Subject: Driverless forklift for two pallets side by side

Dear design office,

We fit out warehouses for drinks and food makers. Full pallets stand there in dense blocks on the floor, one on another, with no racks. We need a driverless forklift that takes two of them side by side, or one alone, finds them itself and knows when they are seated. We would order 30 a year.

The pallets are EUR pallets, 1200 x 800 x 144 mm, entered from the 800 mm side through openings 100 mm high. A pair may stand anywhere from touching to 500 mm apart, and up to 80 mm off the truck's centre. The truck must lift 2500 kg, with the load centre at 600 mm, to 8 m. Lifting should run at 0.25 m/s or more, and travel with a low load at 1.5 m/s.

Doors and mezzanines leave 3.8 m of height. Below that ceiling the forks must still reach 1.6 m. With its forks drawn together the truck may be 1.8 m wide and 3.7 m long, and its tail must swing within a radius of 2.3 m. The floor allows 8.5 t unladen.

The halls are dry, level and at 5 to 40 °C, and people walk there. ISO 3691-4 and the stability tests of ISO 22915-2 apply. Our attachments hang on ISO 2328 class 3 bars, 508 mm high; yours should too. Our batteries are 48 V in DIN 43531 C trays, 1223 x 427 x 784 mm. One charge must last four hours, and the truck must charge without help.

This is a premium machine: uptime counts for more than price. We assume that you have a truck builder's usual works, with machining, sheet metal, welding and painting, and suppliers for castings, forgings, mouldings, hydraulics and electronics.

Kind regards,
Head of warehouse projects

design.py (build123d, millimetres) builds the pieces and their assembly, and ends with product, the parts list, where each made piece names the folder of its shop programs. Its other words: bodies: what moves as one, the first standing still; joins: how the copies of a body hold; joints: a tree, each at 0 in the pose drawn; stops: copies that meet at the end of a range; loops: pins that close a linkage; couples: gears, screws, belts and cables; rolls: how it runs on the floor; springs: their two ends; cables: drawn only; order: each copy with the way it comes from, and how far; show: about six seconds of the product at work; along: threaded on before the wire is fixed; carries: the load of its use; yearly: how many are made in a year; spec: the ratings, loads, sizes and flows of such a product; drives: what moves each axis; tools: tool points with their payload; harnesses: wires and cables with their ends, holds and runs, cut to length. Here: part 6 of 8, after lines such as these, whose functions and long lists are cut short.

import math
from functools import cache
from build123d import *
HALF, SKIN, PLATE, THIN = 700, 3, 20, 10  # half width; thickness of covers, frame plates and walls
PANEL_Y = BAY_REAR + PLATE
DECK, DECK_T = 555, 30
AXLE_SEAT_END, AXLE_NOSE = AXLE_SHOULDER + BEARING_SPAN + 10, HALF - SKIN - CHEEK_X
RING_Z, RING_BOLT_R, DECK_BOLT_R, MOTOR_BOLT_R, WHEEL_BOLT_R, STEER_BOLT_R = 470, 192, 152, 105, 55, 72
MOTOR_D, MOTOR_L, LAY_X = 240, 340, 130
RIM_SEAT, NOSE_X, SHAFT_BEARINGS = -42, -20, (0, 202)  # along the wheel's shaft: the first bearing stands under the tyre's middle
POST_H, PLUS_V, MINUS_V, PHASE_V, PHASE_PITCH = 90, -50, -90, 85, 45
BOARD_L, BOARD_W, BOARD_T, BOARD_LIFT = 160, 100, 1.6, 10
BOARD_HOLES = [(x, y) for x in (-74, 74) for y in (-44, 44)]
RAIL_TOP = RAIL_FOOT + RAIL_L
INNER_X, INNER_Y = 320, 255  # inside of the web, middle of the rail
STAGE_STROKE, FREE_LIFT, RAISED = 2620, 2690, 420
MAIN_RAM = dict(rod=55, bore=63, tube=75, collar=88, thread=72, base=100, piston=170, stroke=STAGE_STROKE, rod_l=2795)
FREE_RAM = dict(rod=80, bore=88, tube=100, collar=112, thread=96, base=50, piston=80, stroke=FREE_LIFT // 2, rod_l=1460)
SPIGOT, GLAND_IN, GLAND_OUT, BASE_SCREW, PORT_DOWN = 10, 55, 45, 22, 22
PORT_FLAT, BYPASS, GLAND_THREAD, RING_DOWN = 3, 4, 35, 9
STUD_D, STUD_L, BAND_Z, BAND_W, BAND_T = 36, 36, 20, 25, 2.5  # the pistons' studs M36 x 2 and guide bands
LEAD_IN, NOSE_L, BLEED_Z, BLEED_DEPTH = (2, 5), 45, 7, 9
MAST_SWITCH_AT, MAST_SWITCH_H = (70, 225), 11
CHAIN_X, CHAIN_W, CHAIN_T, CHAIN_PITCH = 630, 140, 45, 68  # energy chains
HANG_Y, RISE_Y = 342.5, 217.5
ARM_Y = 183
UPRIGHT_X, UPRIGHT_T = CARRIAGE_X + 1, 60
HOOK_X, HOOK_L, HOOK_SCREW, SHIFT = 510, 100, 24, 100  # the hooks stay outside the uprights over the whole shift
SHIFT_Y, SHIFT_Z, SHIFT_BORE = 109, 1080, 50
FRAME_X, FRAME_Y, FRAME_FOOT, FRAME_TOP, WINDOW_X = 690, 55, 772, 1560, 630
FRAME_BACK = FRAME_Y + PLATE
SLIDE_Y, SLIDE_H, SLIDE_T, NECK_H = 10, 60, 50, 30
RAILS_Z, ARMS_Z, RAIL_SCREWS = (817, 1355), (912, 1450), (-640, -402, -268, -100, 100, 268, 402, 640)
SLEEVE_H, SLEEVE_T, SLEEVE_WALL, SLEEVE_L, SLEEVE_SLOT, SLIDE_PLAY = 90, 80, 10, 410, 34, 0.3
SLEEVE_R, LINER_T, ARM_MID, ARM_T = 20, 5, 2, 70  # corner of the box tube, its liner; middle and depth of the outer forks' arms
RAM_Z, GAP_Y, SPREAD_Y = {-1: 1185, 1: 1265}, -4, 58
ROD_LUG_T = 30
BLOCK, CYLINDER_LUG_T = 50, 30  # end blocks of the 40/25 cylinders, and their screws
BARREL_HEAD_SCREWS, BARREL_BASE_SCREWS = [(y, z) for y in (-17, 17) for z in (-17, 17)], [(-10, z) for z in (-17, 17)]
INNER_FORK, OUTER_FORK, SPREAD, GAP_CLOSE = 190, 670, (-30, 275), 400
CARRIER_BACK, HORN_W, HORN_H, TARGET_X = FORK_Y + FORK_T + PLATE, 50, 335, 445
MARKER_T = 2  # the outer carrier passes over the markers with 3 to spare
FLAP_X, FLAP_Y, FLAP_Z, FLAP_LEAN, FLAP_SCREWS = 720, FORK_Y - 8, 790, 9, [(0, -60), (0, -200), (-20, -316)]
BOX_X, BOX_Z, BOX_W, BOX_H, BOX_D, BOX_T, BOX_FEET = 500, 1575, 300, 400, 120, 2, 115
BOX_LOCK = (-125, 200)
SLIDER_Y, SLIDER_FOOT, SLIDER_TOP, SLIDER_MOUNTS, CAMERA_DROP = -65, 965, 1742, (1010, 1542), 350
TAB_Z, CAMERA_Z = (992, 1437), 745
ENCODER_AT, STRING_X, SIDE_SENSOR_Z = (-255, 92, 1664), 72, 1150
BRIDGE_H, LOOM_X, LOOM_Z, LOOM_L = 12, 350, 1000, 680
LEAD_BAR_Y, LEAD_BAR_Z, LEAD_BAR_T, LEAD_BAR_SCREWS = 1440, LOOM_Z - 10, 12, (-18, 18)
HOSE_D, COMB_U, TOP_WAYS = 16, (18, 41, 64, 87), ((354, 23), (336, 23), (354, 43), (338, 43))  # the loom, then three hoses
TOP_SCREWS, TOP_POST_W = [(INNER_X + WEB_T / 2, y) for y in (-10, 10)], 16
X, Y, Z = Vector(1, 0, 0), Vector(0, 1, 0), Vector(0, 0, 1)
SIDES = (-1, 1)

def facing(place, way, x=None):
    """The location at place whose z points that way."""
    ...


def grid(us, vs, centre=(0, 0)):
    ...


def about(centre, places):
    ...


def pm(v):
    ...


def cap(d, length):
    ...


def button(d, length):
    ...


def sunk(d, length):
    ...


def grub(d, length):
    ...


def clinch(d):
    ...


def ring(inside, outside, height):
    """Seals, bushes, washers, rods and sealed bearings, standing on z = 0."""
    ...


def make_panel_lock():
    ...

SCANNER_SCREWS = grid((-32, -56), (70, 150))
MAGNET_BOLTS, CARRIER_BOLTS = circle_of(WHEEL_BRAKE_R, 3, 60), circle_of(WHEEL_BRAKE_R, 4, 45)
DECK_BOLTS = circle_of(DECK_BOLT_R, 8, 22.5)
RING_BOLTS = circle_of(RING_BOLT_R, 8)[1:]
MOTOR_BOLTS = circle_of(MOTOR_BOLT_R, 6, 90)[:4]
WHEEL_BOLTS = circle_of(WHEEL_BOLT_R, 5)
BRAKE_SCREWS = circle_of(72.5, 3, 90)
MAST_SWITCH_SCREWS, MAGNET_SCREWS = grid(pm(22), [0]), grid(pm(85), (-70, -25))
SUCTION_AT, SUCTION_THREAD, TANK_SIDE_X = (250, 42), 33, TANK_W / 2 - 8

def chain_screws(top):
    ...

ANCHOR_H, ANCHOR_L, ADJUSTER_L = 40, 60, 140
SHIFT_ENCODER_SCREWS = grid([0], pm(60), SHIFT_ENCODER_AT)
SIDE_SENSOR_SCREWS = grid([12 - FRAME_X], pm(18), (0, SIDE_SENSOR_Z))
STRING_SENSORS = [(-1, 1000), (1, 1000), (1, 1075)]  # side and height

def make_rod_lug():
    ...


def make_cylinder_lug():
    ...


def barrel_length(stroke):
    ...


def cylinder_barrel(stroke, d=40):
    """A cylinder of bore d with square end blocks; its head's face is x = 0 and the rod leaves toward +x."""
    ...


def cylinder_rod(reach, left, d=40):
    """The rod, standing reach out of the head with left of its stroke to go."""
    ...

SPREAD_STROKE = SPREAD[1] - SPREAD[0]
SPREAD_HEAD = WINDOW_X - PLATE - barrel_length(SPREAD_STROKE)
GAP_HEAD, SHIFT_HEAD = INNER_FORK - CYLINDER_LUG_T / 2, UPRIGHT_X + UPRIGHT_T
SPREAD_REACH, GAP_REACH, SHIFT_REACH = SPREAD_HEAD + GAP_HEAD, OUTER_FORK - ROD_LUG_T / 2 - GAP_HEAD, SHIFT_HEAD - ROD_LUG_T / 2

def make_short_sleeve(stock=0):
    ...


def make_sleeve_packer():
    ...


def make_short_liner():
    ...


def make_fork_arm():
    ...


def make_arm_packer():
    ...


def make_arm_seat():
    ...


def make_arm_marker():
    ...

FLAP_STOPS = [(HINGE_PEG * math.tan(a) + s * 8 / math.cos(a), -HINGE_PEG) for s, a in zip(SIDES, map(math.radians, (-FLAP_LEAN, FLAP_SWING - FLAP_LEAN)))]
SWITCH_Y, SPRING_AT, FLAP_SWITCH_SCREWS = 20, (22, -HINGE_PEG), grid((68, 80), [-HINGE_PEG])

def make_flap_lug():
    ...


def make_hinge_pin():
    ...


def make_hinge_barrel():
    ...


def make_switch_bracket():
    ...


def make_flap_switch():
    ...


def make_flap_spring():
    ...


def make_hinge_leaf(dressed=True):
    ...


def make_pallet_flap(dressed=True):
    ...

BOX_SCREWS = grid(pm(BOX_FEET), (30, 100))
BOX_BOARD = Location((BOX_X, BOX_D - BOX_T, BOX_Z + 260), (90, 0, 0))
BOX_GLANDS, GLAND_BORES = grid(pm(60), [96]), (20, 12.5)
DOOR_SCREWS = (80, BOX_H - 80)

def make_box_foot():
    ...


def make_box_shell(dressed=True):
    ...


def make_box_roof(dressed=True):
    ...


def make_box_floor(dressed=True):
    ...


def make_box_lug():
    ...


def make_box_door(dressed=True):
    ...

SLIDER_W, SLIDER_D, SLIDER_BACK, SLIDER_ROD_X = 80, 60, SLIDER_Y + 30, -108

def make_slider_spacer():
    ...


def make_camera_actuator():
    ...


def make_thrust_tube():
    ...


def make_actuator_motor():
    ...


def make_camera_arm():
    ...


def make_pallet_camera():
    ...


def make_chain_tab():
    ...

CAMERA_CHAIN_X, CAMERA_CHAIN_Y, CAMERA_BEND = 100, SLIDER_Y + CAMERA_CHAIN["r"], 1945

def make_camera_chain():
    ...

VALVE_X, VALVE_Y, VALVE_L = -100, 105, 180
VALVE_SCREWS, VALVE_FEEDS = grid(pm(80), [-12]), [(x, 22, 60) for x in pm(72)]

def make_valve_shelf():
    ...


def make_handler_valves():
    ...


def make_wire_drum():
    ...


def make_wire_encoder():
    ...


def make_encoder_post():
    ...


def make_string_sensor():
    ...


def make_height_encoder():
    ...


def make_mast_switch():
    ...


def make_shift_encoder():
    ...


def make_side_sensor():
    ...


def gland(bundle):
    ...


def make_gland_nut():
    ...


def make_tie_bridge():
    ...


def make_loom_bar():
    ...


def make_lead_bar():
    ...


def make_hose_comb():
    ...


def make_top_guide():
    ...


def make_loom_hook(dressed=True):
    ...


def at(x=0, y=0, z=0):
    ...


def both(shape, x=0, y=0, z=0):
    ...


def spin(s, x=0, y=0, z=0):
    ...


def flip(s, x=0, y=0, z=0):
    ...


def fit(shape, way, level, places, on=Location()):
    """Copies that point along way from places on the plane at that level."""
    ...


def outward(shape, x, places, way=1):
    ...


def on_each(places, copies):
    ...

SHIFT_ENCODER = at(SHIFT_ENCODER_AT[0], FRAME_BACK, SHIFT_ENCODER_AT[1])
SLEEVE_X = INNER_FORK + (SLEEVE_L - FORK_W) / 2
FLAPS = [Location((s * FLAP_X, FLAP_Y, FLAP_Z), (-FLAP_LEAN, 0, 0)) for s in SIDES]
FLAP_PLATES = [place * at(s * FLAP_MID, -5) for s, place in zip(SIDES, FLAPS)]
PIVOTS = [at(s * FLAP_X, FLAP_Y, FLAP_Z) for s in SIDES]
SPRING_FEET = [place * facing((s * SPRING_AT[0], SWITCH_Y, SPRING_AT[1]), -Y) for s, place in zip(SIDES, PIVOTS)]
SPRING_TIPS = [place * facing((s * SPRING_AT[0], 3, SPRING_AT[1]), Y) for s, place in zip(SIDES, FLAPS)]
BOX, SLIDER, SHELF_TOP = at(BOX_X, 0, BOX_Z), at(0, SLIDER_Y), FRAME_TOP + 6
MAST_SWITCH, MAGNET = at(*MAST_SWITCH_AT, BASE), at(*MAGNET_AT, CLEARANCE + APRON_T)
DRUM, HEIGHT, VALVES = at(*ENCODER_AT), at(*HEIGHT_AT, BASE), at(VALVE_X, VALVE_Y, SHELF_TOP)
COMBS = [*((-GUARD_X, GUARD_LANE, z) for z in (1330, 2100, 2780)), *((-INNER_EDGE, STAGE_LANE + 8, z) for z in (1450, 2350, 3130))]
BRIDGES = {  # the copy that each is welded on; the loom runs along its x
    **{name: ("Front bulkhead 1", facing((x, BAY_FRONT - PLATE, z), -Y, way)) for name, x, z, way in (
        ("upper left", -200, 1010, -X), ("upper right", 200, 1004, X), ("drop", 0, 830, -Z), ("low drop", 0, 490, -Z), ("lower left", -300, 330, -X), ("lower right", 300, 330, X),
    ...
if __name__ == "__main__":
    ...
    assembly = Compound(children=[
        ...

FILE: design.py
        *[facing((x, SLIDE_Y, z - SLEEVE_H / 2), -Z) * button(8, 14) for x, z in grid(pm(SLEEVE_X), RAILS_Z)],  # Long liner screw
        *[at(x, ARM_MID, z) * make_short_sleeve() for x, z in grid(pm(OUTER_FORK), ARMS_Z)],  # Short sleeve
        *[at(x, ARM_MID, z) * make_short_liner() for x, z in grid(pm(OUTER_FORK), ARMS_Z)],  # Short liner
        *[at(x, ARM_MID, z + SLEEVE_H / 2) * button(8, 14) for x, z in grid(pm(OUTER_FORK), ARMS_Z)],  # Short liner screw
        *[at(x, 0, z) * make_arm_packer() for x, z in grid(pm(INNER_FORK), ARMS_Z)],  # Arm packer
        *[at(x, 0, z) * make_sleeve_packer() for x, z in grid(pm(INNER_FORK), RAILS_Z)],  # Sleeve packer
        *[at(x, 0, z) * make_arm_seat() for x, z in grid(pm(INNER_FORK), RAILS_Z)],  # Arm seat
        *[flip(s, 0, ARM_MID, z) * make_fork_arm() for s in SIDES for z in ARMS_Z],  # Fork arm
        *[at(x, ARM_MID - ARM_T / 2, z) * make_arm_marker() for x, z in grid(pm(TARGET_X), ARMS_Z)],  # Arm marker
        *fit(sunk(3, 8), -Y, ARM_MID - ARM_T / 2 - MARKER_T, grid(pm(TARGET_X), ARMS_Z)),  # Marker screw
        *[at(s * INNER_FORK, 0, RAM_Z[s]) * make_cylinder_lug() for s in SIDES],  # Cylinder lug
        *[at(s * OUTER_FORK, GAP_Y, RAM_Z[s]) * make_rod_lug() for s in SIDES],  # Rod lug
        at(0, SHIFT_Y, SHIFT_Z) * make_rod_lug(),  # Rod lug-3
        *[flip(s, GAP_HEAD, GAP_Y, RAM_Z[s]) * cylinder_barrel(GAP_CLOSE) for s in SIDES],  # Gap barrel
        *[flip(s, GAP_HEAD, GAP_Y, RAM_Z[s]) * cylinder_rod(GAP_REACH, 0) for s in SIDES],  # Gap rod
        *[flip(s, -SPREAD_HEAD, SPREAD_Y, RAM_Z[s]) * cylinder_barrel(SPREAD_STROKE) for s in SIDES],  # Spread barrel
        *[flip(s, -SPREAD_HEAD, SPREAD_Y, RAM_Z[s]) * cylinder_rod(SPREAD_REACH, SPREAD[1]) for s in SIDES],  # Spread rod
        *[c for s in SIDES for c in fit(cap(8, 45), s * X, s * (GAP_HEAD + CYLINDER_LUG_T), about((GAP_Y, RAM_Z[s]), BARREL_HEAD_SCREWS))],  # Gap barrel screw
        *[c for s in SIDES for c in fit(cap(8, 35), -s * X, -s * WINDOW_X, about((SPREAD_Y, RAM_Z[s]), BARREL_BASE_SCREWS))],  # Spread barrel screw
        *fit(cap(8, 75), X, -UPRIGHT_X, about((SHIFT_Y, SHIFT_Z), BARREL_HEAD_SCREWS)),  # Shift barrel screw
        *[facing((s * (OUTER_FORK + ROD_LUG_T / 2), GAP_Y, RAM_Z[s]), s * X) * cap(12, 50) for s in SIDES],  # Gap rod screw
        *[facing((s * (GAP_HEAD + CYLINDER_LUG_T), SPREAD_Y, RAM_Z[s]), s * X) * cap(12, 50) for s in SIDES],  # Cap screw M12x50
        facing((ROD_LUG_T / 2, SHIFT_Y, SHIFT_Z), X) * cap(12, 50),  # Shift rod screw-1
        *both(make_flap_lug(), FLAP_X - THIN / 2, FLAP_Y, FLAP_Z),  # Flap lug
        *outward(make_hinge_pin(), FLAP_X, [(FLAP_Y, FLAP_Z)]),  # Hinge pin
        *outward(make_hinge_barrel(), FLAP_X + 0.3, [(FLAP_Y, FLAP_Z)]),  # Hinge barrel
        *outward(cap(6, 8), FLAP_X, about((FLAP_Y, FLAP_Z), FLAP_STOPS)),  # Flap stop screw
        *[spin(s, FLAP_X, FLAP_Y + SWITCH_Y + 3, FLAP_Z) * make_switch_bracket() for s in SIDES],  # Switch bracket
        *[spin(s, FLAP_X, FLAP_Y + SWITCH_Y - 7, FLAP_Z) * make_flap_switch() for s in SIDES],  # Flap switch
        *[c for s, place in zip(SIDES, PIVOTS) for c in fit(button(4, 20), -Y, SWITCH_Y - 14, [(s * x, z) for x, z in FLAP_SWITCH_SCREWS], place)],  # Flap switch screw
        *on_each(SPRING_FEET + SPRING_TIPS, [cap(4, 5)]),  # Spring seat screw
        *on_each(SPRING_FEET, [make_flap_spring()]),  # Flap spring
        *[place * spin(s) * make_hinge_leaf() for s, place in zip(SIDES, FLAPS)],  # Hinge leaf
        *[place * spin(s) * make_pallet_flap() for s, place in zip(SIDES, FLAP_PLATES)],  # Pallet flap
        *[c for s, place in zip(SIDES, FLAP_PLATES) for c in fit(button(6, 10), -Y, -2, [(s * x, z) for x, z in FLAP_SCREWS], place)],  # Flap screw
        *[at(BOX_X + x) * make_box_foot() for x in pm(BOX_FEET)],  # Box foot
        BOX * make_box_shell(),  # Box shell-1
        BOX * make_box_floor(),  # Box floor-1
        BOX * at(z=BOX_H - BOX_T) * make_box_roof(),  # Box roof-1
        BOX * at(y=-4) * make_box_lug(),  # Box lug-1
        *fit(button(8, 16), Z, BOX_T, BOX_SCREWS, BOX),  # Button screw M8x16
        BOX * make_box_door(),  # Box door-1
        *fit(make_panel_lock(), -Y, -4 - BOX_T, [BOX_LOCK], BOX),  # Box lock
        *fit(button(4, 8), X, BOX_W / 2 + BOX_T, grid([9], DOOR_SCREWS), BOX),  # Box door screw
        *fit(clinch(4), -X, BOX_W / 2 - BOX_T, grid([9], DOOR_SCREWS), BOX),  # Box door nut
        *fit(clinch(3), -Z, -BOX_T, BOARD_HOLES, BOX_BOARD),  # Spacer nut
        *[at(z=z) * make_slider_spacer() for z in SLIDER_MOUNTS],  # Slider spacer
        SLIDER * make_camera_actuator(),  # Camera actuator-1
        SLIDER * make_thrust_tube(),  # Thrust tube-1
        *fit(cap(8, 120), Y, FRAME_BACK, grid(pm(18), SLIDER_MOUNTS)),  # Actuator screw
        SLIDER * at(z=SLIDER_TOP) * make_actuator_motor(),  # Actuator motor-1
        *fit(cap(5, 16), Z, SLIDER_TOP + 8, grid(pm(31), [0]), SLIDER),  # Cap screw M5x16
        SLIDER * at(z=CAMERA_Z) * make_camera_arm(),  # Camera arm-1
        *fit(sunk(6, 50), -Z, CAMERA_Z, grid(pm(10), [0]), SLIDER),  # Camera arm screw
        SLIDER * at(CAMERA_CHAIN_X, 0, CAMERA_Z) * ring(5, 9, 12),  # Camera grommet-1
        SLIDER * at(z=CAMERA_Z) * make_pallet_camera(),  # Pallet camera-1
        *fit(cap(5, 50), Z, CAMERA_Z + 40, grid((35, 60), [0]), SLIDER),  # Camera screw
        *[SLIDER * at(0, -SLIDER_D / 2, z) * make_chain_tab() for z in TAB_Z],  # Chain tab
        *fit(button(5, 10), -Y, -SLIDER_D / 2 - 3, [(22, z + v) for z in TAB_Z for v in pm(11)], SLIDER),  # Tab screw
        at(CAMERA_CHAIN_X) * flip(-1, 0, CAMERA_CHAIN_Y, CAMERA_BEND) * make_camera_chain(),  # Camera chain-1
        at(CAMERA_CHAIN_X, CAMERA_CHAIN_Y + 90, SHELF_TOP + 4) * button(5, 10),  # Camera chain screw-1
        at(z=FRAME_TOP) * make_valve_shelf(),  # Valve shelf-1
        VALVES * make_handler_valves(),  # Handler valves-1
        *fit(cap(6, 60), Z, SHELF_TOP + 54, about((VALVE_X, VALVE_Y), VALVE_SCREWS)),  # Valve screw
        *fit(make_encoder_post(), Z, SHELF_TOP, grid(pm(50), [0], ENCODER_AT)),  # Encoder post
        DRUM * make_wire_drum(),  # Wire drum-1
        DRUM * make_wire_encoder(),  # Wire encoder-1
        DRUM * facing((0, 38, 62), Y) * grub(4, 20),  # Encoder set screw-1
        HEIGHT * make_height_encoder(),  # Height encoder-1
        *fit(cap(6, 16), Z, 5, grid(pm(50), [0]), HEIGHT),  # Cap screw M6x16
        MAST_SWITCH * make_mast_switch(),  # Mast switch-1
        *fit(cap(5, 16), Z, MAST_SWITCH_H - 5, MAST_SWITCH_SCREWS, MAST_SWITCH),  # Cap screw M5x16
        *fit(cap(6, 110), Z, 5, grid(pm(50), [0]), DRUM),  # Post screw
        *[at(s * STRING_X, FRAME_Y, z) * make_string_sensor() for s, z in STRING_SENSORS],  # String sensor
        *fit(cap(5, 12), -Y, FRAME_Y - 4, [(s * STRING_X, z + v) for s, z in STRING_SENSORS for v in pm(30)]),  # Cap screw M5x12
        at(-FRAME_X, FRAME_BACK, SIDE_SENSOR_Z) * make_side_sensor(),  # Side sensor-1
        *fit(cap(5, 50), Y, FRAME_BACK + 40, SIDE_SENSOR_SCREWS),  # Side sensor screw
        SHIFT_ENCODER * make_shift_encoder(),  # Shift encoder-1
        *fit(cap(5, 12), Y, FRAME_BACK + 4, SHIFT_ENCODER_SCREWS),  # Cap screw M5x12
        BOX * at(*BOX_GLANDS[0]) * gland(GLAND_BORES[0]),  # Handler gland-1
        BOX * at(*BOX_GLANDS[1]) * gland(GLAND_BORES[1]),  # Mast gland-1
        *fit(make_gland_nut(), Z, BOX_T, BOX_GLANDS, BOX),  # Gland nut
        *both(make_loom_bar(), LOOM_X, PANEL_Y, LOOM_Z),  # Loom bar
        at(0, LEAD_BAR_Y, LEAD_BAR_Z) * make_lead_bar(),  # Lead bar-1
        *outward(cap(6, 16), LOOM_X + 4, grid(LEAD_BAR_SCREWS, [0], (LEAD_BAR_Y, LEAD_BAR_Z))),  # Cap screw M6x16
        *[place * make_tie_bridge() for _, place in BRIDGES.values()],  # Tie bridge
        *[at(x, y - HOSE_D / 2, z) * make_hose_comb() for x, y, z in COMBS],  # Hose comb
        *[spin(s, 0, INNER_Y, RAIL_TOP) * make_top_guide() for s in SIDES],  # Top guide
        *[c for s in SIDES for c in fit(button(5, 12), Z, SKIN, TOP_SCREWS, spin(s, 0, INNER_Y, RAIL_TOP))],  # Top guide screw
        at(y=RISE_Y + 7) * make_loom_hook(),  # Loom hook-1
    ])


# ---------------------------------------------------------------- pieces
SHARED = {  # fasteners that serve in several places: their size, and their copies by use
    "Clinch nut M5": ("CLINCH M5", "Tray nut*6, Hood nut*4, Station nut*2, Beacon nut*2"),
    "Clinch nut M6": ("CLINCH M6", "Hatch nut*6, Guard nut*4, Laser nut*2, Chain nut*4"),
    "Cap screw M5x10": ("ISO4762 M5x10", "Unit screw*6, Stop screw*8, Station screw*2, Beacon screw*2"),
    "Cap screw M5x12": ("ISO4762 M5x12", "String sensor screw*6, Shift encoder screw*2"),
    "Cap screw M5x16": ("ISO4762 M5x16", "Actuator motor screw*2, Mast switch screw*2"),
    "Cap screw M6x12": ("ISO4762 M6x12", "Tray screw*4, Magnet sensor screw*4"),
    "Cap screw M6x16": ("ISO4762 M6x16", "Steering motor screw*2, Steering encoder screw*2, Filter screw*2, Switchgear screw*4, Laser screw*2, Drum screw*2, Lead bar screw*4"),
    "Cap screw M8x20": ("ISO4762 M8x20", "Tank screw*4, Laser bracket screw*2"),
    "Cap screw M10x30": ("ISO4762 M10x30", "Steering gearbox screw*4, Pump screw*2"),
    "Cap screw M10x35": ("ISO4762 M10x35", "Motor screw*4, Pump motor screw*4"),
    "Cap screw M12x50": ("ISO4762 M12x50", "Slewing race screw*8, Trunnion screw*4, Spread rod screw*2"),
    "Button screw M6x12": ("ISO7380 M6x12", "Hatch screw*6, Bracket screw*6, Scanner screw*24, Right end screw*2"),
    "Button screw M6x16": ("ISO7380 M6x16", "Charging plate screw*4, Chain screw*4, Left end screw*2"),
    "Button screw M8x12": ("ISO7380 M8x12", "Nose screw*4, Trough screw*8"),
    "Button screw M8x16": ("ISO7380 M8x16", "Wheel cover screw*2, Lid screw*4, Hood screw*4, Box screw*4"),
    "Button screw M8x25": ("ISO7380 M8x25", "Tail screw*4, Pad screw*12"),
    "Set screw M8x20": ("ISO4026 M8x20", "Sheave pin screw*2, Tilt pin screw*2"),
    "Nut M16": ("ISO4032 M16", "Adjuster nut*4, Anchor lock nut*8, Anchor nut*8"),
}


def numbered(text, k=0):
    """Copies by name: "Hook 3-4" are those numbers; "Hook" and "Hook*2" are the one or two of set k (0 left, 1 right)."""
    out = []
    for item in text.split(", "):
        name, _, numbers = item.rpartition(" ")
        if item[0] == "@":
            out.append(item)
        elif numbers[0].isdigit():
            out += [f"{name}-{n}" for n in range(int(numbers.split("-")[0]), int(numbers.split("-")[-1]) + 1)]
        else:
            name, _, count = item.partition("*")
            out += [f"{name}-{k * int(count or 1) + n + 1}" for n in range(int(count or 1))]
    return out


SHARED_COPIES = {use: f"{name}-{n}" for name, (_, uses) in SHARED.items() for n, use in enumerate(numbered(uses), 1)}


def ids(text, k=0):
    return [SHARED_COPIES.get(copy, copy) for copy in numbered(text, k)]


def made(names, material, finish):
    return {name: {"folder": name.lower().replace(" ", "_"), "material": material, "finish": finish} for name in names.split(", ")}


def standard(finish, **sizes):
    return {name.replace("_", " "): {"bought": size, "finish": finish} for name, size in sizes.items()}


def unit(title, *parts):
    """A bought unit; each part is (name, material, finish, grams, threads...)."""
    return {name: {"bought": title, "material": material, "finish": finish, "grams": grams, **({"threads": [t for group in threads for t in group]} if threads else {})}
            for name, material, finish, grams, *threads in parts}


def tapped(d, depth, way, places, male=False, pitch=None):
    pitch = pitch or {3: 0.5, 4: 0.7, 5: 0.8, 6: 1, 8: 1.25, 10: 1.5, 12: 1.75, 16: 2, 20: 2.5}[d]
    return [{"male": male, "d": d, "pitch": pitch, "from": list(Vector(p)), "to": list(Vector(p) + way * depth)} for p in places]


def cylinder_unit(name, stroke, reach, grams, d=40):
    ends = tapped(8, 20, -X, [(0, *p) for p in BARREL_HEAD_SCREWS]), tapped(8, 20, X, [(-barrel_length(stroke), *p) for p in BARREL_BASE_SCREWS])
    return unit(f"hydraulic cylinder {d}/25 x {stroke}, block ends, pilot check valves, 200 bar",
                (f"{name} barrel", "steel", BLACK, grams, *ends), (f"{name} rod", "steel, hard chromed", "chrome", 2200, tapped(12, 26, -X, [(reach, 0, 0)])))


S235, S355, DC01, C45, CRMO, ALU, POM = "mild steel S235", "structural steel S355", "steel DC01", "steel C45", "alloy steel 42CrMo4", "aluminium 6061-T6", "acetal (POM)"
YELLOW, DARK, BLACK, GREY, ZINC, GROUND, NYLON = "#e6d22d paint", "#2b2b30 paint", "black paint", "#c4c7d0 paint", "zinc steel", "ground steel", "black plastic"
ORIGIN = [(0, 0, 0)]
pieces = {
    **made("Floor plate, Apron, Wheel cheek, Nose plate, Recess wall, Front wall, Lamp wall, Front bulkhead, Rear bulkhead, Sill, Skirt, Deck, Stay leg, Stay beam, Mast seat, "
           "Cover lug, Battery rail, Tray ledge, Battery keeper, Battery guide, Connector shelf, Steering stop, Stage rest, Loom bar, Lead bar, Tail panel, Door tongue, Door catch", S355, YELLOW),
    **made("Left wheel cover, Right wheel cover, Wheel cover top, Left door, Right door, Battery lid, Hood wall, Hood top, Hood hatch", DC01, YELLOW),
    **made("Counterweight plate, Tail weight, Scanner foot, Scanner bracket, Scanner hoop", S235, YELLOW),
    **made("Lifting eye, Outer rail, Mast foot, Low tie, Seat tie, Crown side, Crown doubler, Crown tie, Anchor gusset, Roller head, Roller stub, Guide arm, Guide rib, Rail web, Top tie, Carriage stop, "
           "Middle head, Outer sheave cheek, Inner sheave cheek, Ram lug, Inner tie, Upper tie, Ram tie, Ram saddle, Ram shelf, Chain lug, Left chain arm, Head arm, Trough arm, "
           "Main ram base, Main ram tube, Main ram collar, Free ram base, Free ram tube, Free ram collar, Head cap, Head plate, Chain keeper, Carriage side, Carriage horn, "
           "Lower carriage bar, Upper carriage bar, Chain yoke, Trunnion cheek, Tilt lug, Tilt upright, Fork bar, Upper fork bar, Handler frame, Rail neck, Cylinder post, Fork carrier, Tapped horn, Load horn, "
           "Heel pad, Long sleeve, Short sleeve, Sleeve packer, Fork arm, Switch bracket, Arm packer, Arm seat, Cylinder lug, Rod lug, Flap lug, Box foot, Wheel hub, Steady lug, Ram steady, Upper hook, Lower hook", S355, DARK),
    **made("Tank floor, Tank shell, Tank side, Tank port side, Suction boss, Filter pad, Mast guard, Laser bracket, Laser rib, Left chain guide, Hose plate, Chain hanger, Chain trough, Chain driver, Pallet flap, "
           "Valve shelf, Encoder post, Wire arm, Wire lug, Tie bridge, Hose comb, Top guide, Loom hook", S235, DARK),
    **made("Box shell, Box floor, Box roof, Box door", DC01, GREY), **made("Box lug", S235, GREY),
    **made("Seal sleeve, Encoder pinion", C45, "blackened steel"), **made("Notched flange, Plain flange", "wear steel 450 HB", DARK), **made("Middle tie", "structural steel S690QL", DARK),
    **made("Guide rail, Stub axle, Steering pinion, Sheave, Main sheave pin, Free sheave pin, Tilt pin, Clevis pin, Main ram piston, Free ram piston", CRMO, "blackened steel"), **made("Fork", CRMO, "#3d4048 paint"),
    **made("Main ram gland, Free ram gland", "cast iron", "blackened steel"), **made("Main rod, Rod nose, Free rod", C45, "chrome"),
    **made("Hinge barrel, Hinge leaf", S235, ZINC), **made("Flap spring", "spring steel", ZINC),
    **made("Riser pipe, Feed pipe, Cross rod", "stainless steel 304", "stainless steel"), **made("Control tray, Seat shim", "galvanised steel DX51D", ZINC),
    **made("Front edge carrier, Rear edge carrier, Chain tab, Slider spacer", ALU, "aluminium"), **made("Camera arm", ALU, DARK),
    **made("Hook liner, Shift pad", "phosphor bronze", "bronze"), **made("Long liner", POM, NYLON), **made("Arm marker", POM, "#b3202a plastic"), **made("Short liner", "PA12", NYLON),
    **made("Plus bar, Minus bar, Fuse bar", "copper", "copper"), **made("Valve board", "FR4", "green plastic"),
    **standard(ZINC, Counterweight_screw="ISO4762 M20x220", Axle_screw="ISO4762 M12x40", Wheel_bolt="ISO4017 M12x35", Brake_screw="ISO4762 M8x80",
               Motor_encoder_screw="ISO4762 M4x12", Slewing_gear_screw="ISO4762 M12x35", Pinion_screw="ISO4762 M10x20",
               Pinion_set_screw="ISO4026 M5x10", Manifold_screw="ISO4762 M8x120", Keeper_bolt="ISO4017 M12x30", Inverter_screw="ISO4762 M8x25",
               Bus_bolt="ISO4017 M8x20", Board_screw="ISO4762 M3x6", Foot_bolt="ISO4017 M20x50", Seat_bolt="ISO4017 M20x60",
               Flap_stop_screw="ISO4762 M6x8", Flap_switch_screw="ISO7380 M4x20", Spring_seat_screw="ISO4762 M4x5",
               Wheel_brake_screw="ISO4762 M10x45", Hub_screw="ISO4762 M10x130", Flap_screw="ISO7380 M6x10", Box_door_screw="ISO7380 M4x8", Tab_screw="ISO7380 M5x10",
               Camera_screw="ISO4762 M5x50", Valve_screw="ISO4762 M6x60", Post_screw="ISO4762 M6x110",
               Fan_screw="ISO4762 M4x50", Fan_nut="ISO10511 M4", Battery_socket_screw="ISO4762 M6x40", Hook_liner_screw="ISO10642 M5x12", Shift_pad_screw="ISO10642 M6x20",
               Box_door_nut="CLINCH M4", Spacer_nut="CLINCH M3", Horn_screw="ISO4762 M10x16", Tail_weight_screw="ISO4762 M20x130"),
    **{f"{name} O-ring": {"bought": f"ORING {d}x3", "material": "rubber NBR", "finish": "black rubber"} for name, d in (("Main", 69), ("Free", 93))},
    **standard("blackened steel", Edge_screw="ISO7380 M6x30", Carriage_stop_screw="ISO10642 M12x45", Head_bolt="ISO4017 M16x40", Guard_screw="ISO7380 M8x16",
               Clamp_screw="ISO4762 M6x40", Guide_screw="ISO10642 M5x12", Ram_lug_screw="ISO4762 M16x65", Main_ram_screw="ISO10642 M12x45", Free_ram_screw="ISO10642 M12x55",
               Head_cap_screw="ISO4762 M10x40", Hook_screw="ISO4762 M12x65", Rail_screw="ISO4762 M12x60", Fork_screw="ISO10642 M12x65",
               Long_liner_screw="ISO7380 M8x14", Short_liner_screw="ISO7380 M8x14", Marker_screw="ISO10642 M3x8", Gap_barrel_screw="ISO4762 M8x45",
               Spread_barrel_screw="ISO4762 M8x35", Shift_barrel_screw="ISO4762 M8x75", Gap_rod_screw="ISO4762 M12x50",
               Shift_rod_screw="ISO4762 M12x50", Actuator_screw="ISO4762 M8x120", Camera_arm_screw="ISO10642 M6x50",
               Camera_chain_screw="ISO7380 M5x10", Encoder_set_screw="ISO4026 M4x20", Side_sensor_screw="ISO4762 M5x50",
               Top_guide_screw="ISO7380 M5x12", Steady_screw="ISO4762 M10x25"),
    **unit("snap-in cable grommet for a 56 hole, 20 wall", ("Wall grommet", "rubber NBR", "black rubber", 16)),
    **unit("snap-in cable grommet for a 56 hole, 30 wall", ("Deck grommet", "rubber NBR", "black rubber", 22)),
    **unit("snap-in cable grommet for a 32 hole, 10 wall", ("Skirt grommet", "rubber NBR", "black rubber", 5)),
    **unit("snap-in cable grommet for a 32 hole, 3 wall", ("Hood grommet", "rubber NBR", "black rubber", 3)),
    **unit("grommet strip for a 20 wall, 390 long", ("Loom grommet", "rubber NBR", "black rubber", 36)),
    **unit("grommet strip for a 20 wall, 320 long", ("Hose grommet", "rubber NBR", "black rubber", 30)),
    **unit("axial fan 120 x 120 x 38, 24 V 7 W, 185 m3/h, with speed signal and M8 socket", ("Hood fan", "PBT", NYLON, 260)),
    **unit("shim ring DIN 988 45 x 55 x 1", ("Roller shim", "steel", GROUND, 6)),
    **{name: {"bought": size, "finish": ZINC} for name, (size, _) in SHARED.items()},
    **unit("heavy spring dowel 14 x 40, ISO 8752, drawn as fitted", ("Head dowel", "spring steel", "blackened steel", 32)),
    **unit("hardened dowel pin 12 m6 x 40, ISO 8734", ("Deck dowel", "steel", GROUND, 35)),
    **unit("grease nipple M6, DIN 71412 A", ("Grease nipple", "steel", ZINC, 3, tapped(6, 5, -Z, ORIGIN, True))),
    **unit("snap-in recessed grip 96 x 34", ("Door grip", "PA6", NYLON, 35)),
    **unit("square-key panel lock M8, black", ("Door lock", "zinc", BLACK, 25, tapped(8, 16, -Z, ORIGIN, True))),
    **unit("square-key panel lock M8, grey", ("Box lock", "zinc", GREY, 25, tapped(8, 16, -Z, ORIGIN, True))),
    **unit("snap-in touch display 5 inch, CAN, 24 V 6 W", ("Display", "PC", NYLON, 420)),
    **unit("WLAN puck aerial with SMA socket", ("Aerial", "ABS", NYLON, 60, tapped(16, 12, -Z, ORIGIN, True, 1.5))),
    **unit("ring nut M16 x 1.5", ("Aerial nut", "brass", "nickel", 8, tapped(16, 5, Z, ORIGIN, pitch=1.5))),
    **unit("safety contact edge 38 x 40 with snap-in foot, 1720 long, 8k2", ("Contact edge", "rubber EPDM", "#333333 rubber", 2200)),
    **unit("aluminium C-rail 40 x 12 for contact edges, 1720 long", ("Edge rail", "aluminium", "black paint", 880)),
    **unit("press-on Vulkollan tyre 285 x 180 x 220, 4300 kg", ("Load tyre", "polyurethane on a steel band", "#8a4a22 plastic", 10800)),
    **unit("spring-applied multi-disc load wheel brake 600 N m, 24 V 45 W, 70 x 180 x 52", ("Wheel brake magnet", "steel", ZINC, 6000, tapped(10, 22, Z, MAGNET_BOLTS)),
           ("Wheel brake carrier", "steel", ZINC, 1700, tapped(10, 20, -Z, CARRIER_BOLTS))),
    **unit("taper roller bearing 30212, 60 x 110 x 23.75", ("Wheel bearing cup", "bearing steel 100Cr6", GROUND, 290), ("Wheel bearing cone", "bearing steel 100Cr6", GROUND, 600)),
    **unit("shaft seal 70 x 110 x 8", ("Hub seal", "rubber NBR", "black rubber", 60)),
    **unit("self-locking shaft nut KM11, M55 x 2", ("Axle nut", "steel", "blackened steel", 160, tapped(55, 11, Z, ORIGIN, pitch=2))),
    **unit("helical-bevel wheel gearbox 28:1, 2200 N m, 3500 kg wheel load, oil filled", ("Gear case", "ductile iron", BLACK, 55000), ("Wheel shaft", "steel", GROUND, 15000, tapped(12, 20, Z, [(*p, RIM_SEAT) for p in WHEEL_BOLTS])),
           ("Shaft bearing cup", "bearing steel 100Cr6", GROUND, 290), ("Shaft bearing cone", "bearing steel 100Cr6", GROUND, 600), ("Shaft seal", "rubber NBR", "black rubber", 50),
           ("Layshaft", "steel", GROUND, 8000), ("Input pinion", "steel", GROUND, 250)),
    **unit("drive wheel 406 x 178, polyurethane", ("Drive rim", "cast iron", BLACK, 24000), ("Drive tyre", "polyurethane on a steel band", "#8a4a22 plastic", 17000)),
    **unit("AC induction traction motor 48 V 7 kW, 25 N m, 75 N m peak, 2700 rpm",
           ("Traction stator", "aluminium, steel and copper", "aluminium", 42000, tapped(10, 25, Z, MOTOR_BOLTS), tapped(8, 20, -Z, [(*p, MOTOR_L) for p in BRAKE_SCREWS])),
           ("Traction rotor", "steel", GROUND, 21000), ("Motor bearing outer ring", "bearing steel 100Cr6", GROUND, 110), ("Motor bearing inner ring", "bearing steel 100Cr6", GROUND, 90)),
    **unit("spring-applied brake with 35 N m springs, 24 V 50 W, bore 30, 165 x 66.3", ("Brake magnet", "steel", ZINC, 7000, tapped(4, 12, -Z, [(x, 0, 66.3) for x in pm(38)])), ("Brake disc", "steel", GROUND, 700)),
    **unit("safety speed encoder 58 mm, two channels and a second output, hollow shaft 10, 24 V", ("Motor encoder", "aluminium", "#2d62a8 paint", 320)),
    **unit("sealed ball slewing ring, 108 outer teeth, module 4", ("Slewing gear", CRMO, "blackened steel", 18500, tapped(12, 28, Z, RING_BOLTS)),
           ("Slewing race", CRMO, "blackened steel", 12000, tapped(12, 28, -Z, [(*p, 55) for p in DECK_BOLTS]))),
    **unit("planetary gearbox 115, 50:1, 260 N m, 416 N m peak, keyed shaft 30, clamping hub 12", ("Steering gearbox", "steel", BLACK, 4200, tapped(6, 13, -Z, [(0, y, 120) for y in pm(51)])),
           ("Planet carrier", "steel", GROUND, 3600, tapped(10, 25, Z, [(0, 0, RING_Z + 1 - DECK)])), ("Sun gear", "steel", GROUND, 50)),
    **unit("brushless servo motor 48 V 1250 W with resolver, 4 N m, 8 N m peak, 3000 rpm", ("Steering stator", "aluminium, steel and copper", BLACK, 4200), ("Steering rotor", "steel", GROUND, 2200)),
    **unit("large washer 11 x 40 x 3", ("Pinion washer", "steel", ZINC, 27)),
    **unit("absolute multiturn safety encoder 58 mm, CANopen, 24 V", ("Steering encoder", "aluminium", "#2d62a8 paint", 300), ("Encoder shaft", "stainless steel", GROUND, 90)),
    **unit("tank-top return filter 60 L/min, 10 micron, with flange O-ring, breather and dipstick", ("Return filter", "aluminium", "aluminium", 1100)),
    **unit("straight stud coupling 12L, M18 x 1.5, with face seal, hose-burst valve and hose end", ("Port fitting", "steel", ZINC, 110, tapped(18, 12, -Z, ORIGIN, True, 1.5))),
    **unit("straight stud coupling 28L, M33 x 2, with face seal and hose end", ("Suction fitting", "steel", ZINC, 330, tapped(SUCTION_THREAD, 18, -Z, ORIGIN, True, 2))),
    **unit("bulkhead elbow coupling 12L, M18 x 1.5, with hose ends", ("Bulkhead fitting", "steel", ZINC, 200, tapped(18, 20, -Z, ORIGIN, True, 1.5))),
    **unit("cutting-ring coupling 15L with hose end", ("Pipe coupling", "steel", ZINC, 115)),
    **unit("AC pump motor 48 V 17 kW S3 15%, 70 N m, 2400 rpm", ("Pump motor", "aluminium, steel and copper", BLACK, 68000, tapped(10, 25, -X, [(0, y, 0) for y in pm(62)]))),
    **unit("gear pump 19 cm3, 43 L/min, 250 bar", ("Gear pump", "aluminium", "aluminium", 4200)),
    **unit("lift manifold: reliefs 210 and 200 bar, seated free-lift, main-lift and handler valves, seated proportional lowering valve with pressure compensator 1 to 43 L/min, "
           "monitored stop valve in series with it, two-channel load pressure sensor 4-20 mA, 24 V 20 W coils", ("Lift manifold", "aluminium", "aluminium", 8600)),
    **unit("sealed lead-gel traction battery 48 V 775 Ah, DIN 43531 C, 1223 x 427 x 784, with leads", ("Battery", "steel case", "#3a3d42 paint", 1160000)),
    **unit("sealed stud-type track roller bearing 40 x 18, M12, 400 kg", ("Battery roller", "bearing steel 100Cr6", GROUND, 190, tapped(12, 22, -Z, ORIGIN, True))),
    **unit("battery connector SB350, both halves with 70 mm2 leads", ("Battery socket", "PC", "#2d62a8 plastic", 330), ("Battery plug", "PC", "#2d62a8 plastic", 330)),
    **unit("charging contact plate 48 V 150 A, with fuse and blocking diode", ("Charging plate", "PA6", NYLON, 1100)),
    **unit("three-phase motor inverter 48 V 450 A, CAN, encoder input, safe torque off", ("Inverter", "aluminium", NYLON, 4100, tapped(8, 16, -Y, [(0, POST_H, PLUS_V), (0, POST_H, MINUS_V)]))),
    **unit("three-phase inverter 48 V 60 A with 35 A fuse, CAN, resolver input, safe torque off", ("Steering inverter", "aluminium", NYLON, 2500, tapped(8, 16, -Y, [(0, POST_H, PLUS_V), (0, POST_H, MINUS_V)]))),
    **unit("main contactor 48 V 400 A with precharge, 24 V coil", ("Contactor", "PBT", NYLON, 1300, tapped(8, 16, -Y, [(0, POST_H, z) for z in pm(20)]))),
    **unit("fuse holder with 425 A main fuse and 16 A control fuse", ("Main fuse", "PBT", "white plastic", 450, tapped(8, 16, -Y, [(0, POST_H, -20)]))),
    **unit("isolated DC converter 48 V to 24 V 600 W, two outputs fused at 15 A", ("Converter", "aluminium", "aluminium", 1700)),
    **unit("two-channel safety controller 24 V 10 W, CANopen Safety and analogue inputs, M12 ports", ("Safety controller", "aluminium", YELLOW, 1900)),
    **unit("vehicle computer 24 V 30 W, fused CAN ports, Ethernet with PoE, WLAN and switch radio", ("Vehicle computer", "aluminium", "aluminium", 2300)),
    **unit("male-female hexagon standoff M3 x 10 + 6, brass", ("Board spacer", "brass", "brass", 2, tapped(3, 6, -Z, ORIGIN, True), tapped(3, 7, -Z, [(0, 0, BOARD_LIFT)]))),
    **unit("emergency stop station, 40 mm head, 2 NC, M12", ("Stop box", "PC", "#e6d22d plastic", 190), ("Stop head", "PA6", "#c0201e plastic", 20)),
    **unit("flush control station: key switch 48 V 20 A, two-channel mode selector, lit reset button, socket for a CAN pendant with enabling switch, M12 ports", ("Control station", "PC", NYLON, 480)),
    **unit("safety laser scanner 190 degrees, 155 x 160 x 185, 24 V 19 W",
           ("Scanner", "aluminium", YELLOW, 3000, *[tapped(6, 12, -s * X, [(s * 77.5, y, z) for y, z in SCANNER_SCREWS]) for s in SIDES]), ("Scanner window", "PC", "#0c0c10 plastic", 300)),
    **unit("floor magnet sensor, reading height 20 to 60, CAN, 24 V 4 W", ("Magnet sensor", "aluminium", "aluminium", 1400)),
    **unit("LED warning spot with sounder 24 V 10 W, M20", ("Spot lamp", "aluminium", BLACK, 200, tapped(20, 16, -Z, ORIGIN, True)), ("Spot lens", "PC", "#dfe6f2 plastic", 12)),
    **unit("ring nut M20", ("Lamp nut", "brass", "nickel", 20, tapped(20, 6, Z, ORIGIN))),
    **unit("stand-off pipe clamp 15 mm, one screw", ("Pipe clamp", "PP", NYLON, 23)),
    **unit("navigation laser scanner, Ethernet, 24 V 15 W", ("Navigation laser", "aluminium", "#2d62a8 paint", 2400)),
    **unit("energy chain 140 x 45, pitch 68, 48 links, 3264 long", ("Left energy chain", "PA6-GF30", "#19191b plastic", 7500)),
    **unit("energy chain 140 x 45, pitch 68, 35 links, 2380 long", ("Right energy chain", "PA6-GF30", "#19191b plastic", 5400)),
    **unit("energy chain end bracket 140, face mounting", ("Left chain end", "steel", BLACK, 340, tapped(6, 5, Y, [(x, ARM_Y + THIN - RISE_Y, z) for x, z in chain_screws(0)]))),
    **unit("energy chain end bracket 140, side mounting", ("Right chain end", "steel", BLACK, 240, tapped(6, 9.7, -X, [(CHAIN_W / 2 + 10, 0, z) for z in (-5, 25)]))),
    **unit("energy chain 30 x 22, pitch 32, 54 links, 1728 long", ("Camera chain", "PA6-GF30", "#19191b plastic", 600)),
    **unit("LED flashing beacon, amber, 24 V 5 W", ("Beacon", "PC", "#e8641b plastic", 220)),
    **unit("hydraulic rod seal 55 x 65 x 8, polyurethane u-cup", ("Main rod seal", "TPU", "blue plastic", 8)), **unit("rod wiper 55 x 65 x 7", ("Main wiper", "rubber NBR", "black rubber", 10)),
    **unit("hydraulic rod seal 80 x 90 x 8, polyurethane u-cup", ("Free rod seal", "TPU", "blue plastic", 12)), **unit("rod wiper 80 x 90 x 7", ("Free wiper", "rubber NBR", "black rubber", 14)),
    **unit("PTFE-bronze guide tape 25 x 2.5, cut for a 63 bore", ("Main guide band", "PTFE", "#6b4a2c plastic", 36)),
    **unit("PTFE-bronze guide tape 25 x 2.5, cut for an 88 bore", ("Free guide band", "PTFE", "#6b4a2c plastic", 50)),
    **unit("bleed screw M6 with cone seat", ("Bleed screw", "steel", ZINC, 4, tapped(6, BLEED_DEPTH - 2, -Z, ORIGIN, True))),
    **unit("sealed combined mast roller bearing 45 x 110 x 26", ("Mast roller", "bearing steel 100Cr6", GROUND, 1680)),  # its rings are drawn as one
    **unit("sealed combined mast roller bearing 45 x 109 x 30", ("Foot roller", "bearing steel 100Cr6", GROUND, 1880)),
    **unit("sealed cylindrical roller bearing SL04 5008, 40 x 68 x 38", ("Sheave bearing outer ring", "bearing steel 100Cr6", GROUND, 300), ("Sheave bearing inner ring", "bearing steel 100Cr6", GROUND, 250)),
    **unit("shaft circlip DIN 471 40 x 1.75, groove 37.5 x 1.85", ("Pin circlip", "spring steel", "blackened steel", 6)),
    **unit("shaft circlip DIN 471 20 x 1.2, groove 19 x 1.3", ("Clevis circlip", "spring steel", "blackened steel", 1.3)),
    **unit("anchor bolt M16 x 60 with pin, for leaf chain LH1244", ("Chain anchor", CRMO, "blackened steel", 200, tapped(16, ANCHOR_L, -Z, ORIGIN, True))),
    **unit("anchor bolt M16 x 140 with pin, for leaf chain LH1244", ("Chain adjuster", CRMO, "blackened steel", 315, tapped(16, ADJUSTER_L, -Z, ORIGIN, True))),
    **unit("hydraulic cylinder 50/30 x 60, trunnions and fork end, load-holding valve, 200 bar", ("Tilt barrel", "steel", BLACK, 2100), ("Tilt rod", "steel, hard chromed", "chrome", 1100)),
    **unit("wrapped plain bush 40 x 44 x 25, PTFE lined", ("Tilt bush", "bronze", "bronze", 50)),
    **cylinder_unit("Shift", 2 * SHIFT, SHIFT_REACH, 2700, SHIFT_BORE), **cylinder_unit("Spread", SPREAD_STROKE, SPREAD_REACH, 2500), **cylinder_unit("Gap", GAP_CLOSE, GAP_REACH, 2900),
    **unit("shoulder screw 10 x 80, thread M8 x 9", ("Hinge pin", "steel", ZINC, 62, tapped(8, 9, -Z, ORIGIN, True))),
    **unit("wireless inductive proximity switch 52 x 30 x 14, 6 mm range, with its own cell, supervised 868 MHz link", ("Flap switch", "PBT", NYLON, 45)),
    **unit("guided electric actuator 350 stroke, lead screw, 120 N, with 24 V 50 W CAN servo motor",
           ("Camera actuator", "aluminium", "#d5d7dc paint", 5500, tapped(8, 12, -Y, [(x, SLIDER_D / 2, z) for x, z in grid(pm(18), SLIDER_MOUNTS)]),
            tapped(5, 10, Y, [(22, -SLIDER_D / 2, z + v) for z in TAB_Z for v in pm(11)]), tapped(5, 12, -Z, [(x, 0, SLIDER_TOP) for x in pm(31)])),
           ("Thrust tube", "aluminium", DARK, 1400, tapped(6, 16, Z, [(x, 0, CAMERA_Z + 40) for x in pm(10)])), ("Actuator motor", "aluminium, steel and copper", DARK, 1900)),
    **unit("3D time-of-flight pallet camera, Ethernet, 24 V 10 W", ("Pallet camera", "aluminium", BLACK, 800, tapped(5, 12, -Z, grid((35, 60), [0])))),

    **unit("valve block: one proportional and six selector valves, eight 24 V 20 W coils, 27 L/min", ("Handler valves", "aluminium", DARK, 4300)),
    **unit("absolute draw-wire encoder 1000 mm with deflection pulley, 24 V", ("Wire drum", "aluminium", "aluminium", 900, tapped(4, 20, -Y, [(0, 38, 62)])), ("Wire encoder", "aluminium", "#6f9fd8 paint", 300)),
    **unit("absolute safety draw-wire encoder 10 m, two channels, wire-break detection, PL d, CANopen Safety, 24 V, M8", ("Height encoder", "aluminium", BLACK, 1400)),
    **unit("inductive safety switch 60 x 40 x 11, 8 mm range, two OSSD outputs, PL d, 24 V, M8", ("Mast switch", "PBT", "#e6d22d plastic", 50)),
    **unit("draw-wire encoder 500 mm with inclinometer, CANopen in and out, 24 V", ("Shift encoder", "aluminium", BLACK, 550)),
    **unit("laser photocell 24 V, M12", ("Side sensor", "zinc", BLACK, 250)),
    **unit("cable gland M32 x 1.5 with four-hole insert", ("Mast gland", "PA6", NYLON, 30, tapped(32, 10, Z, ORIGIN, True, 1.5))),
    **unit("cable gland M32 x 1.5 with ten-hole insert", ("Handler gland", "PA6", NYLON, 30, tapped(32, 10, Z, ORIGIN, True, 1.5))),
    **unit("split strain-relief grommet 5 x 9 x 12", ("Camera grommet", "rubber NBR", "black rubber", 0.7)),
    **unit("gland lock nut M32 x 1.5", ("Gland nut", "PA6", NYLON, 6, tapped(32, 6, Z, ORIGIN, pitch=1.5))),
    **unit("string potentiometer 1000 mm with lead", ("String sensor", "PC", "aluminium", 90)),
}
pieces["Stub axle"]["threads"] = tapped(55, AXLE_NOSE - AXLE_SEAT_END - 11, Z, [(0, 0, AXLE_SEAT_END + 4)], True, 2)
pieces["Rod nose"]["threads"] = tapped(STUD_D, STUD_L - 5, -Z, [(0, 0, -5)], True, 2)
pieces["Suction boss"]["threads"] = tapped(SUCTION_THREAD, PLATE, Z, ORIGIN, pitch=2)
for name, ram in (("Main", MAIN_RAM), ("Free", FREE_RAM)):
    pieces[f"{name} ram collar"]["threads"] = tapped(ram["thread"], GLAND_THREAD + 3, Z, ORIGIN, pitch=2)
    pieces[f"{name} ram gland"]["threads"] = tapped(ram["thread"], GLAND_THREAD, Z, [(0, 0, -GLAND_IN)], True, 2)
    pieces[f"{name} ram piston"]["threads"] = tapped(STUD_D, STUD_L - 5, Z, [(0, 0, ram["piston"] + 5)], True, 2)
    pieces[f"{name} rod"]["threads"] = tapped(STUD_D, STUD_L + 4, Z, ORIGIN, pitch=2)
pieces["Main rod"]["threads"] += tapped(STUD_D, STUD_L + 4, -Z, [(0, 0, MAIN_RAM["rod_l"] - NOSE_L)], pitch=2)

# ---------------------------------------------------------------- bodies and joints
HANDS = list(zip((0, 1), SIDES, ("left", "right")))
bodies = {
    "chassis": ids("Floor plate"),
    "drive unit": ids("Gear case, Shaft bearing cup*2, Shaft seal, Traction stator, Motor bearing outer ring*2, Motor screw*4, Brake magnet, Brake screw*3, Motor encoder, "
                      "Motor encoder screw*2, Slewing gear, Slewing gear screw*7"),
    "drive wheel": ids("Wheel shaft, Shaft bearing cone*2, Drive rim, Drive tyre, Wheel bolt*5"),
    "layshaft": ids("Layshaft"),
    "traction rotor": ids("Traction rotor, Motor bearing inner ring*2, Input pinion, Brake disc"),
    "steering pinion": ids("Planet carrier, Steering pinion, Pinion washer, Pinion screw"),
    "steering rotor": ids("Steering rotor, Sun gear"),
    "encoder pinion": ids("Encoder shaft, Encoder pinion, Pinion set screw"),
    "middle stage": ids("Rail web 1-2, Notched flange 1-2, Notched flange 5-6, Middle tie*2, Middle head, Outer sheave cheek*2, Inner sheave cheek*2, Ram lug*2, Ram lug screw*2, "
                        "Roller stub 3-6, Roller shim 3-6, Mast roller 3-4, Foot roller*2, Main ram piston*2, Main guide band*2, Main rod*2, Rod nose*2, Main sheave pin*2, Sheave pin screw*2, Pin circlip 1-2, Sheave bearing inner ring 1-2"),
    "inner stage": ids("Rail web 3-4, Notched flange 3-4, Plain flange*2, Inner tie*2, Upper tie, Top tie, Cross rod, Ram tie, Ram saddle, Ram shelf, Chain lug*2, Left chain arm, Head arm, Trough arm*2, "
                       "Chain hanger, Chain trough, Trough screw*8, Roller stub 7-8, Roller shim 7-8, Mast roller 5-6, Free ram base, Free ram tube, Free ram collar, Free ram gland, Free rod seal, Free wiper, "
                       "Free ram screw*2, Free O-ring, Bleed screw 3, Carriage stop*2, Carriage stop screw*4, Port fitting 3, Chain adjuster*4, Adjuster nut*4, Anchor nut 3-6, Anchor lock nut 3-6, "
                       "Feed pipe, Pipe coupling 5-6, Pipe clamp 5-7, Clamp screw 5-7, Hose plate 2, Bulkhead fitting 4-5, "
                       "Right energy chain, Chain screw 3-4, Chain nut 3-4, Left chain end, Left end screw*2, Hose comb 4-6, Top guide*2, Top guide screw*4"),
    "free ram": ids("Free rod, Free ram piston, Free guide band, Head cap, Head plate, Chain keeper, Head cap screw*2, Free sheave pin, Pin circlip 5, Sheave bearing inner ring 3-4"),
    **{f"sheave {k + 1}": ids("Sheave, Sheave bearing outer ring", k) for k in range(4)},
    "carriage": ids("Carriage side*2, Carriage horn*2, Lower carriage bar, Upper carriage bar, Chain yoke, Chain driver, Loom hook, Trunnion cheek*2, Trunnion screw*4, Roller stub 9-14, "
                    "Roller shim 9-14, Mast roller 7-12, Tilt bush*2, Chain anchor 3-4, Anchor nut 7-8, Anchor lock nut 7-8, Right chain end, Right end screw*2"),
    "tilt frame": ids("Tilt upright*2, Tilt pin*2, Tilt pin screw*2, Pin circlip 3-4, Fork bar, Upper fork bar, Tilt lug*2, Clevis pin*2, Clevis circlip*2, Shift barrel, Shift barrel screw*4"),
    "handler": ids("Handler frame, Upper hook*2, Hook liner*2, Hook liner screw*4, Shift pad*2, Shift pad screw*4, Grease nipple*4, Lower hook*2, Hook screw*4, Shift encoder, Shift encoder screw*2, "
                   "Box door nut*2, Spacer nut*4, Guide rail*2, Rail neck*2, Rail screw*16, Cylinder post*2, Rod lug 3, Shift rod, Shift rod screw, Spread barrel*2, "
                   "Spread barrel screw*4, Box foot*2, Box shell, Box floor, Box roof, Box lug, Box screw*4, Box door, Box lock, Box door screw*2, Board spacer 5-8, Valve board 2, "
                   "Board screw 5-8, Slider spacer*2, Camera actuator, Actuator screw*4, Actuator motor, Actuator motor screw*2, Chain tab*2, Tab screw*4, Camera chain, "
                   "Camera chain screw, Valve shelf, Handler valves, Valve screw*2, Encoder post*2, Wire drum, Wire encoder, Encoder set screw, Post screw*2, String sensor*3, "
                   "String sensor screw*6, Side sensor, Side sensor screw*2, Mast gland, Handler gland, Gland nut*2"),
    "camera": ids("Thrust tube, Camera arm, Camera grommet, Camera arm screw*2, Pallet camera, Camera screw*2"),
}
for n, (host, _) in enumerate(BRIDGES.values(), 1):
    next((copies for copies in bodies.values() if ids(host)[0] in copies), bodies["chassis"]).append(f"Tie bridge-{n}")
FORK_SET = "Fork carrier, Fork, Fork screw*5, Heel pad, Pad screw*3"
OUTER_HORNS = ("Tapped horn 1", "Load horn 3")


def joint(name, kind, on, moves, place, axis, travel=None, **words):
    return {"name": name, "type": kind, "on": on, "moves": moves, "at": list(place), "axis": list(axis), **({"range": list(travel)} if travel else {}), **words}


def end_stops(name, travel, low, high):
    return [{"joint": name, "at": v, "between": pair} for v, pair in zip(travel, (low, high))]


FREE_RANGE = (-RAISED, FREE_LIFT - RAISED)
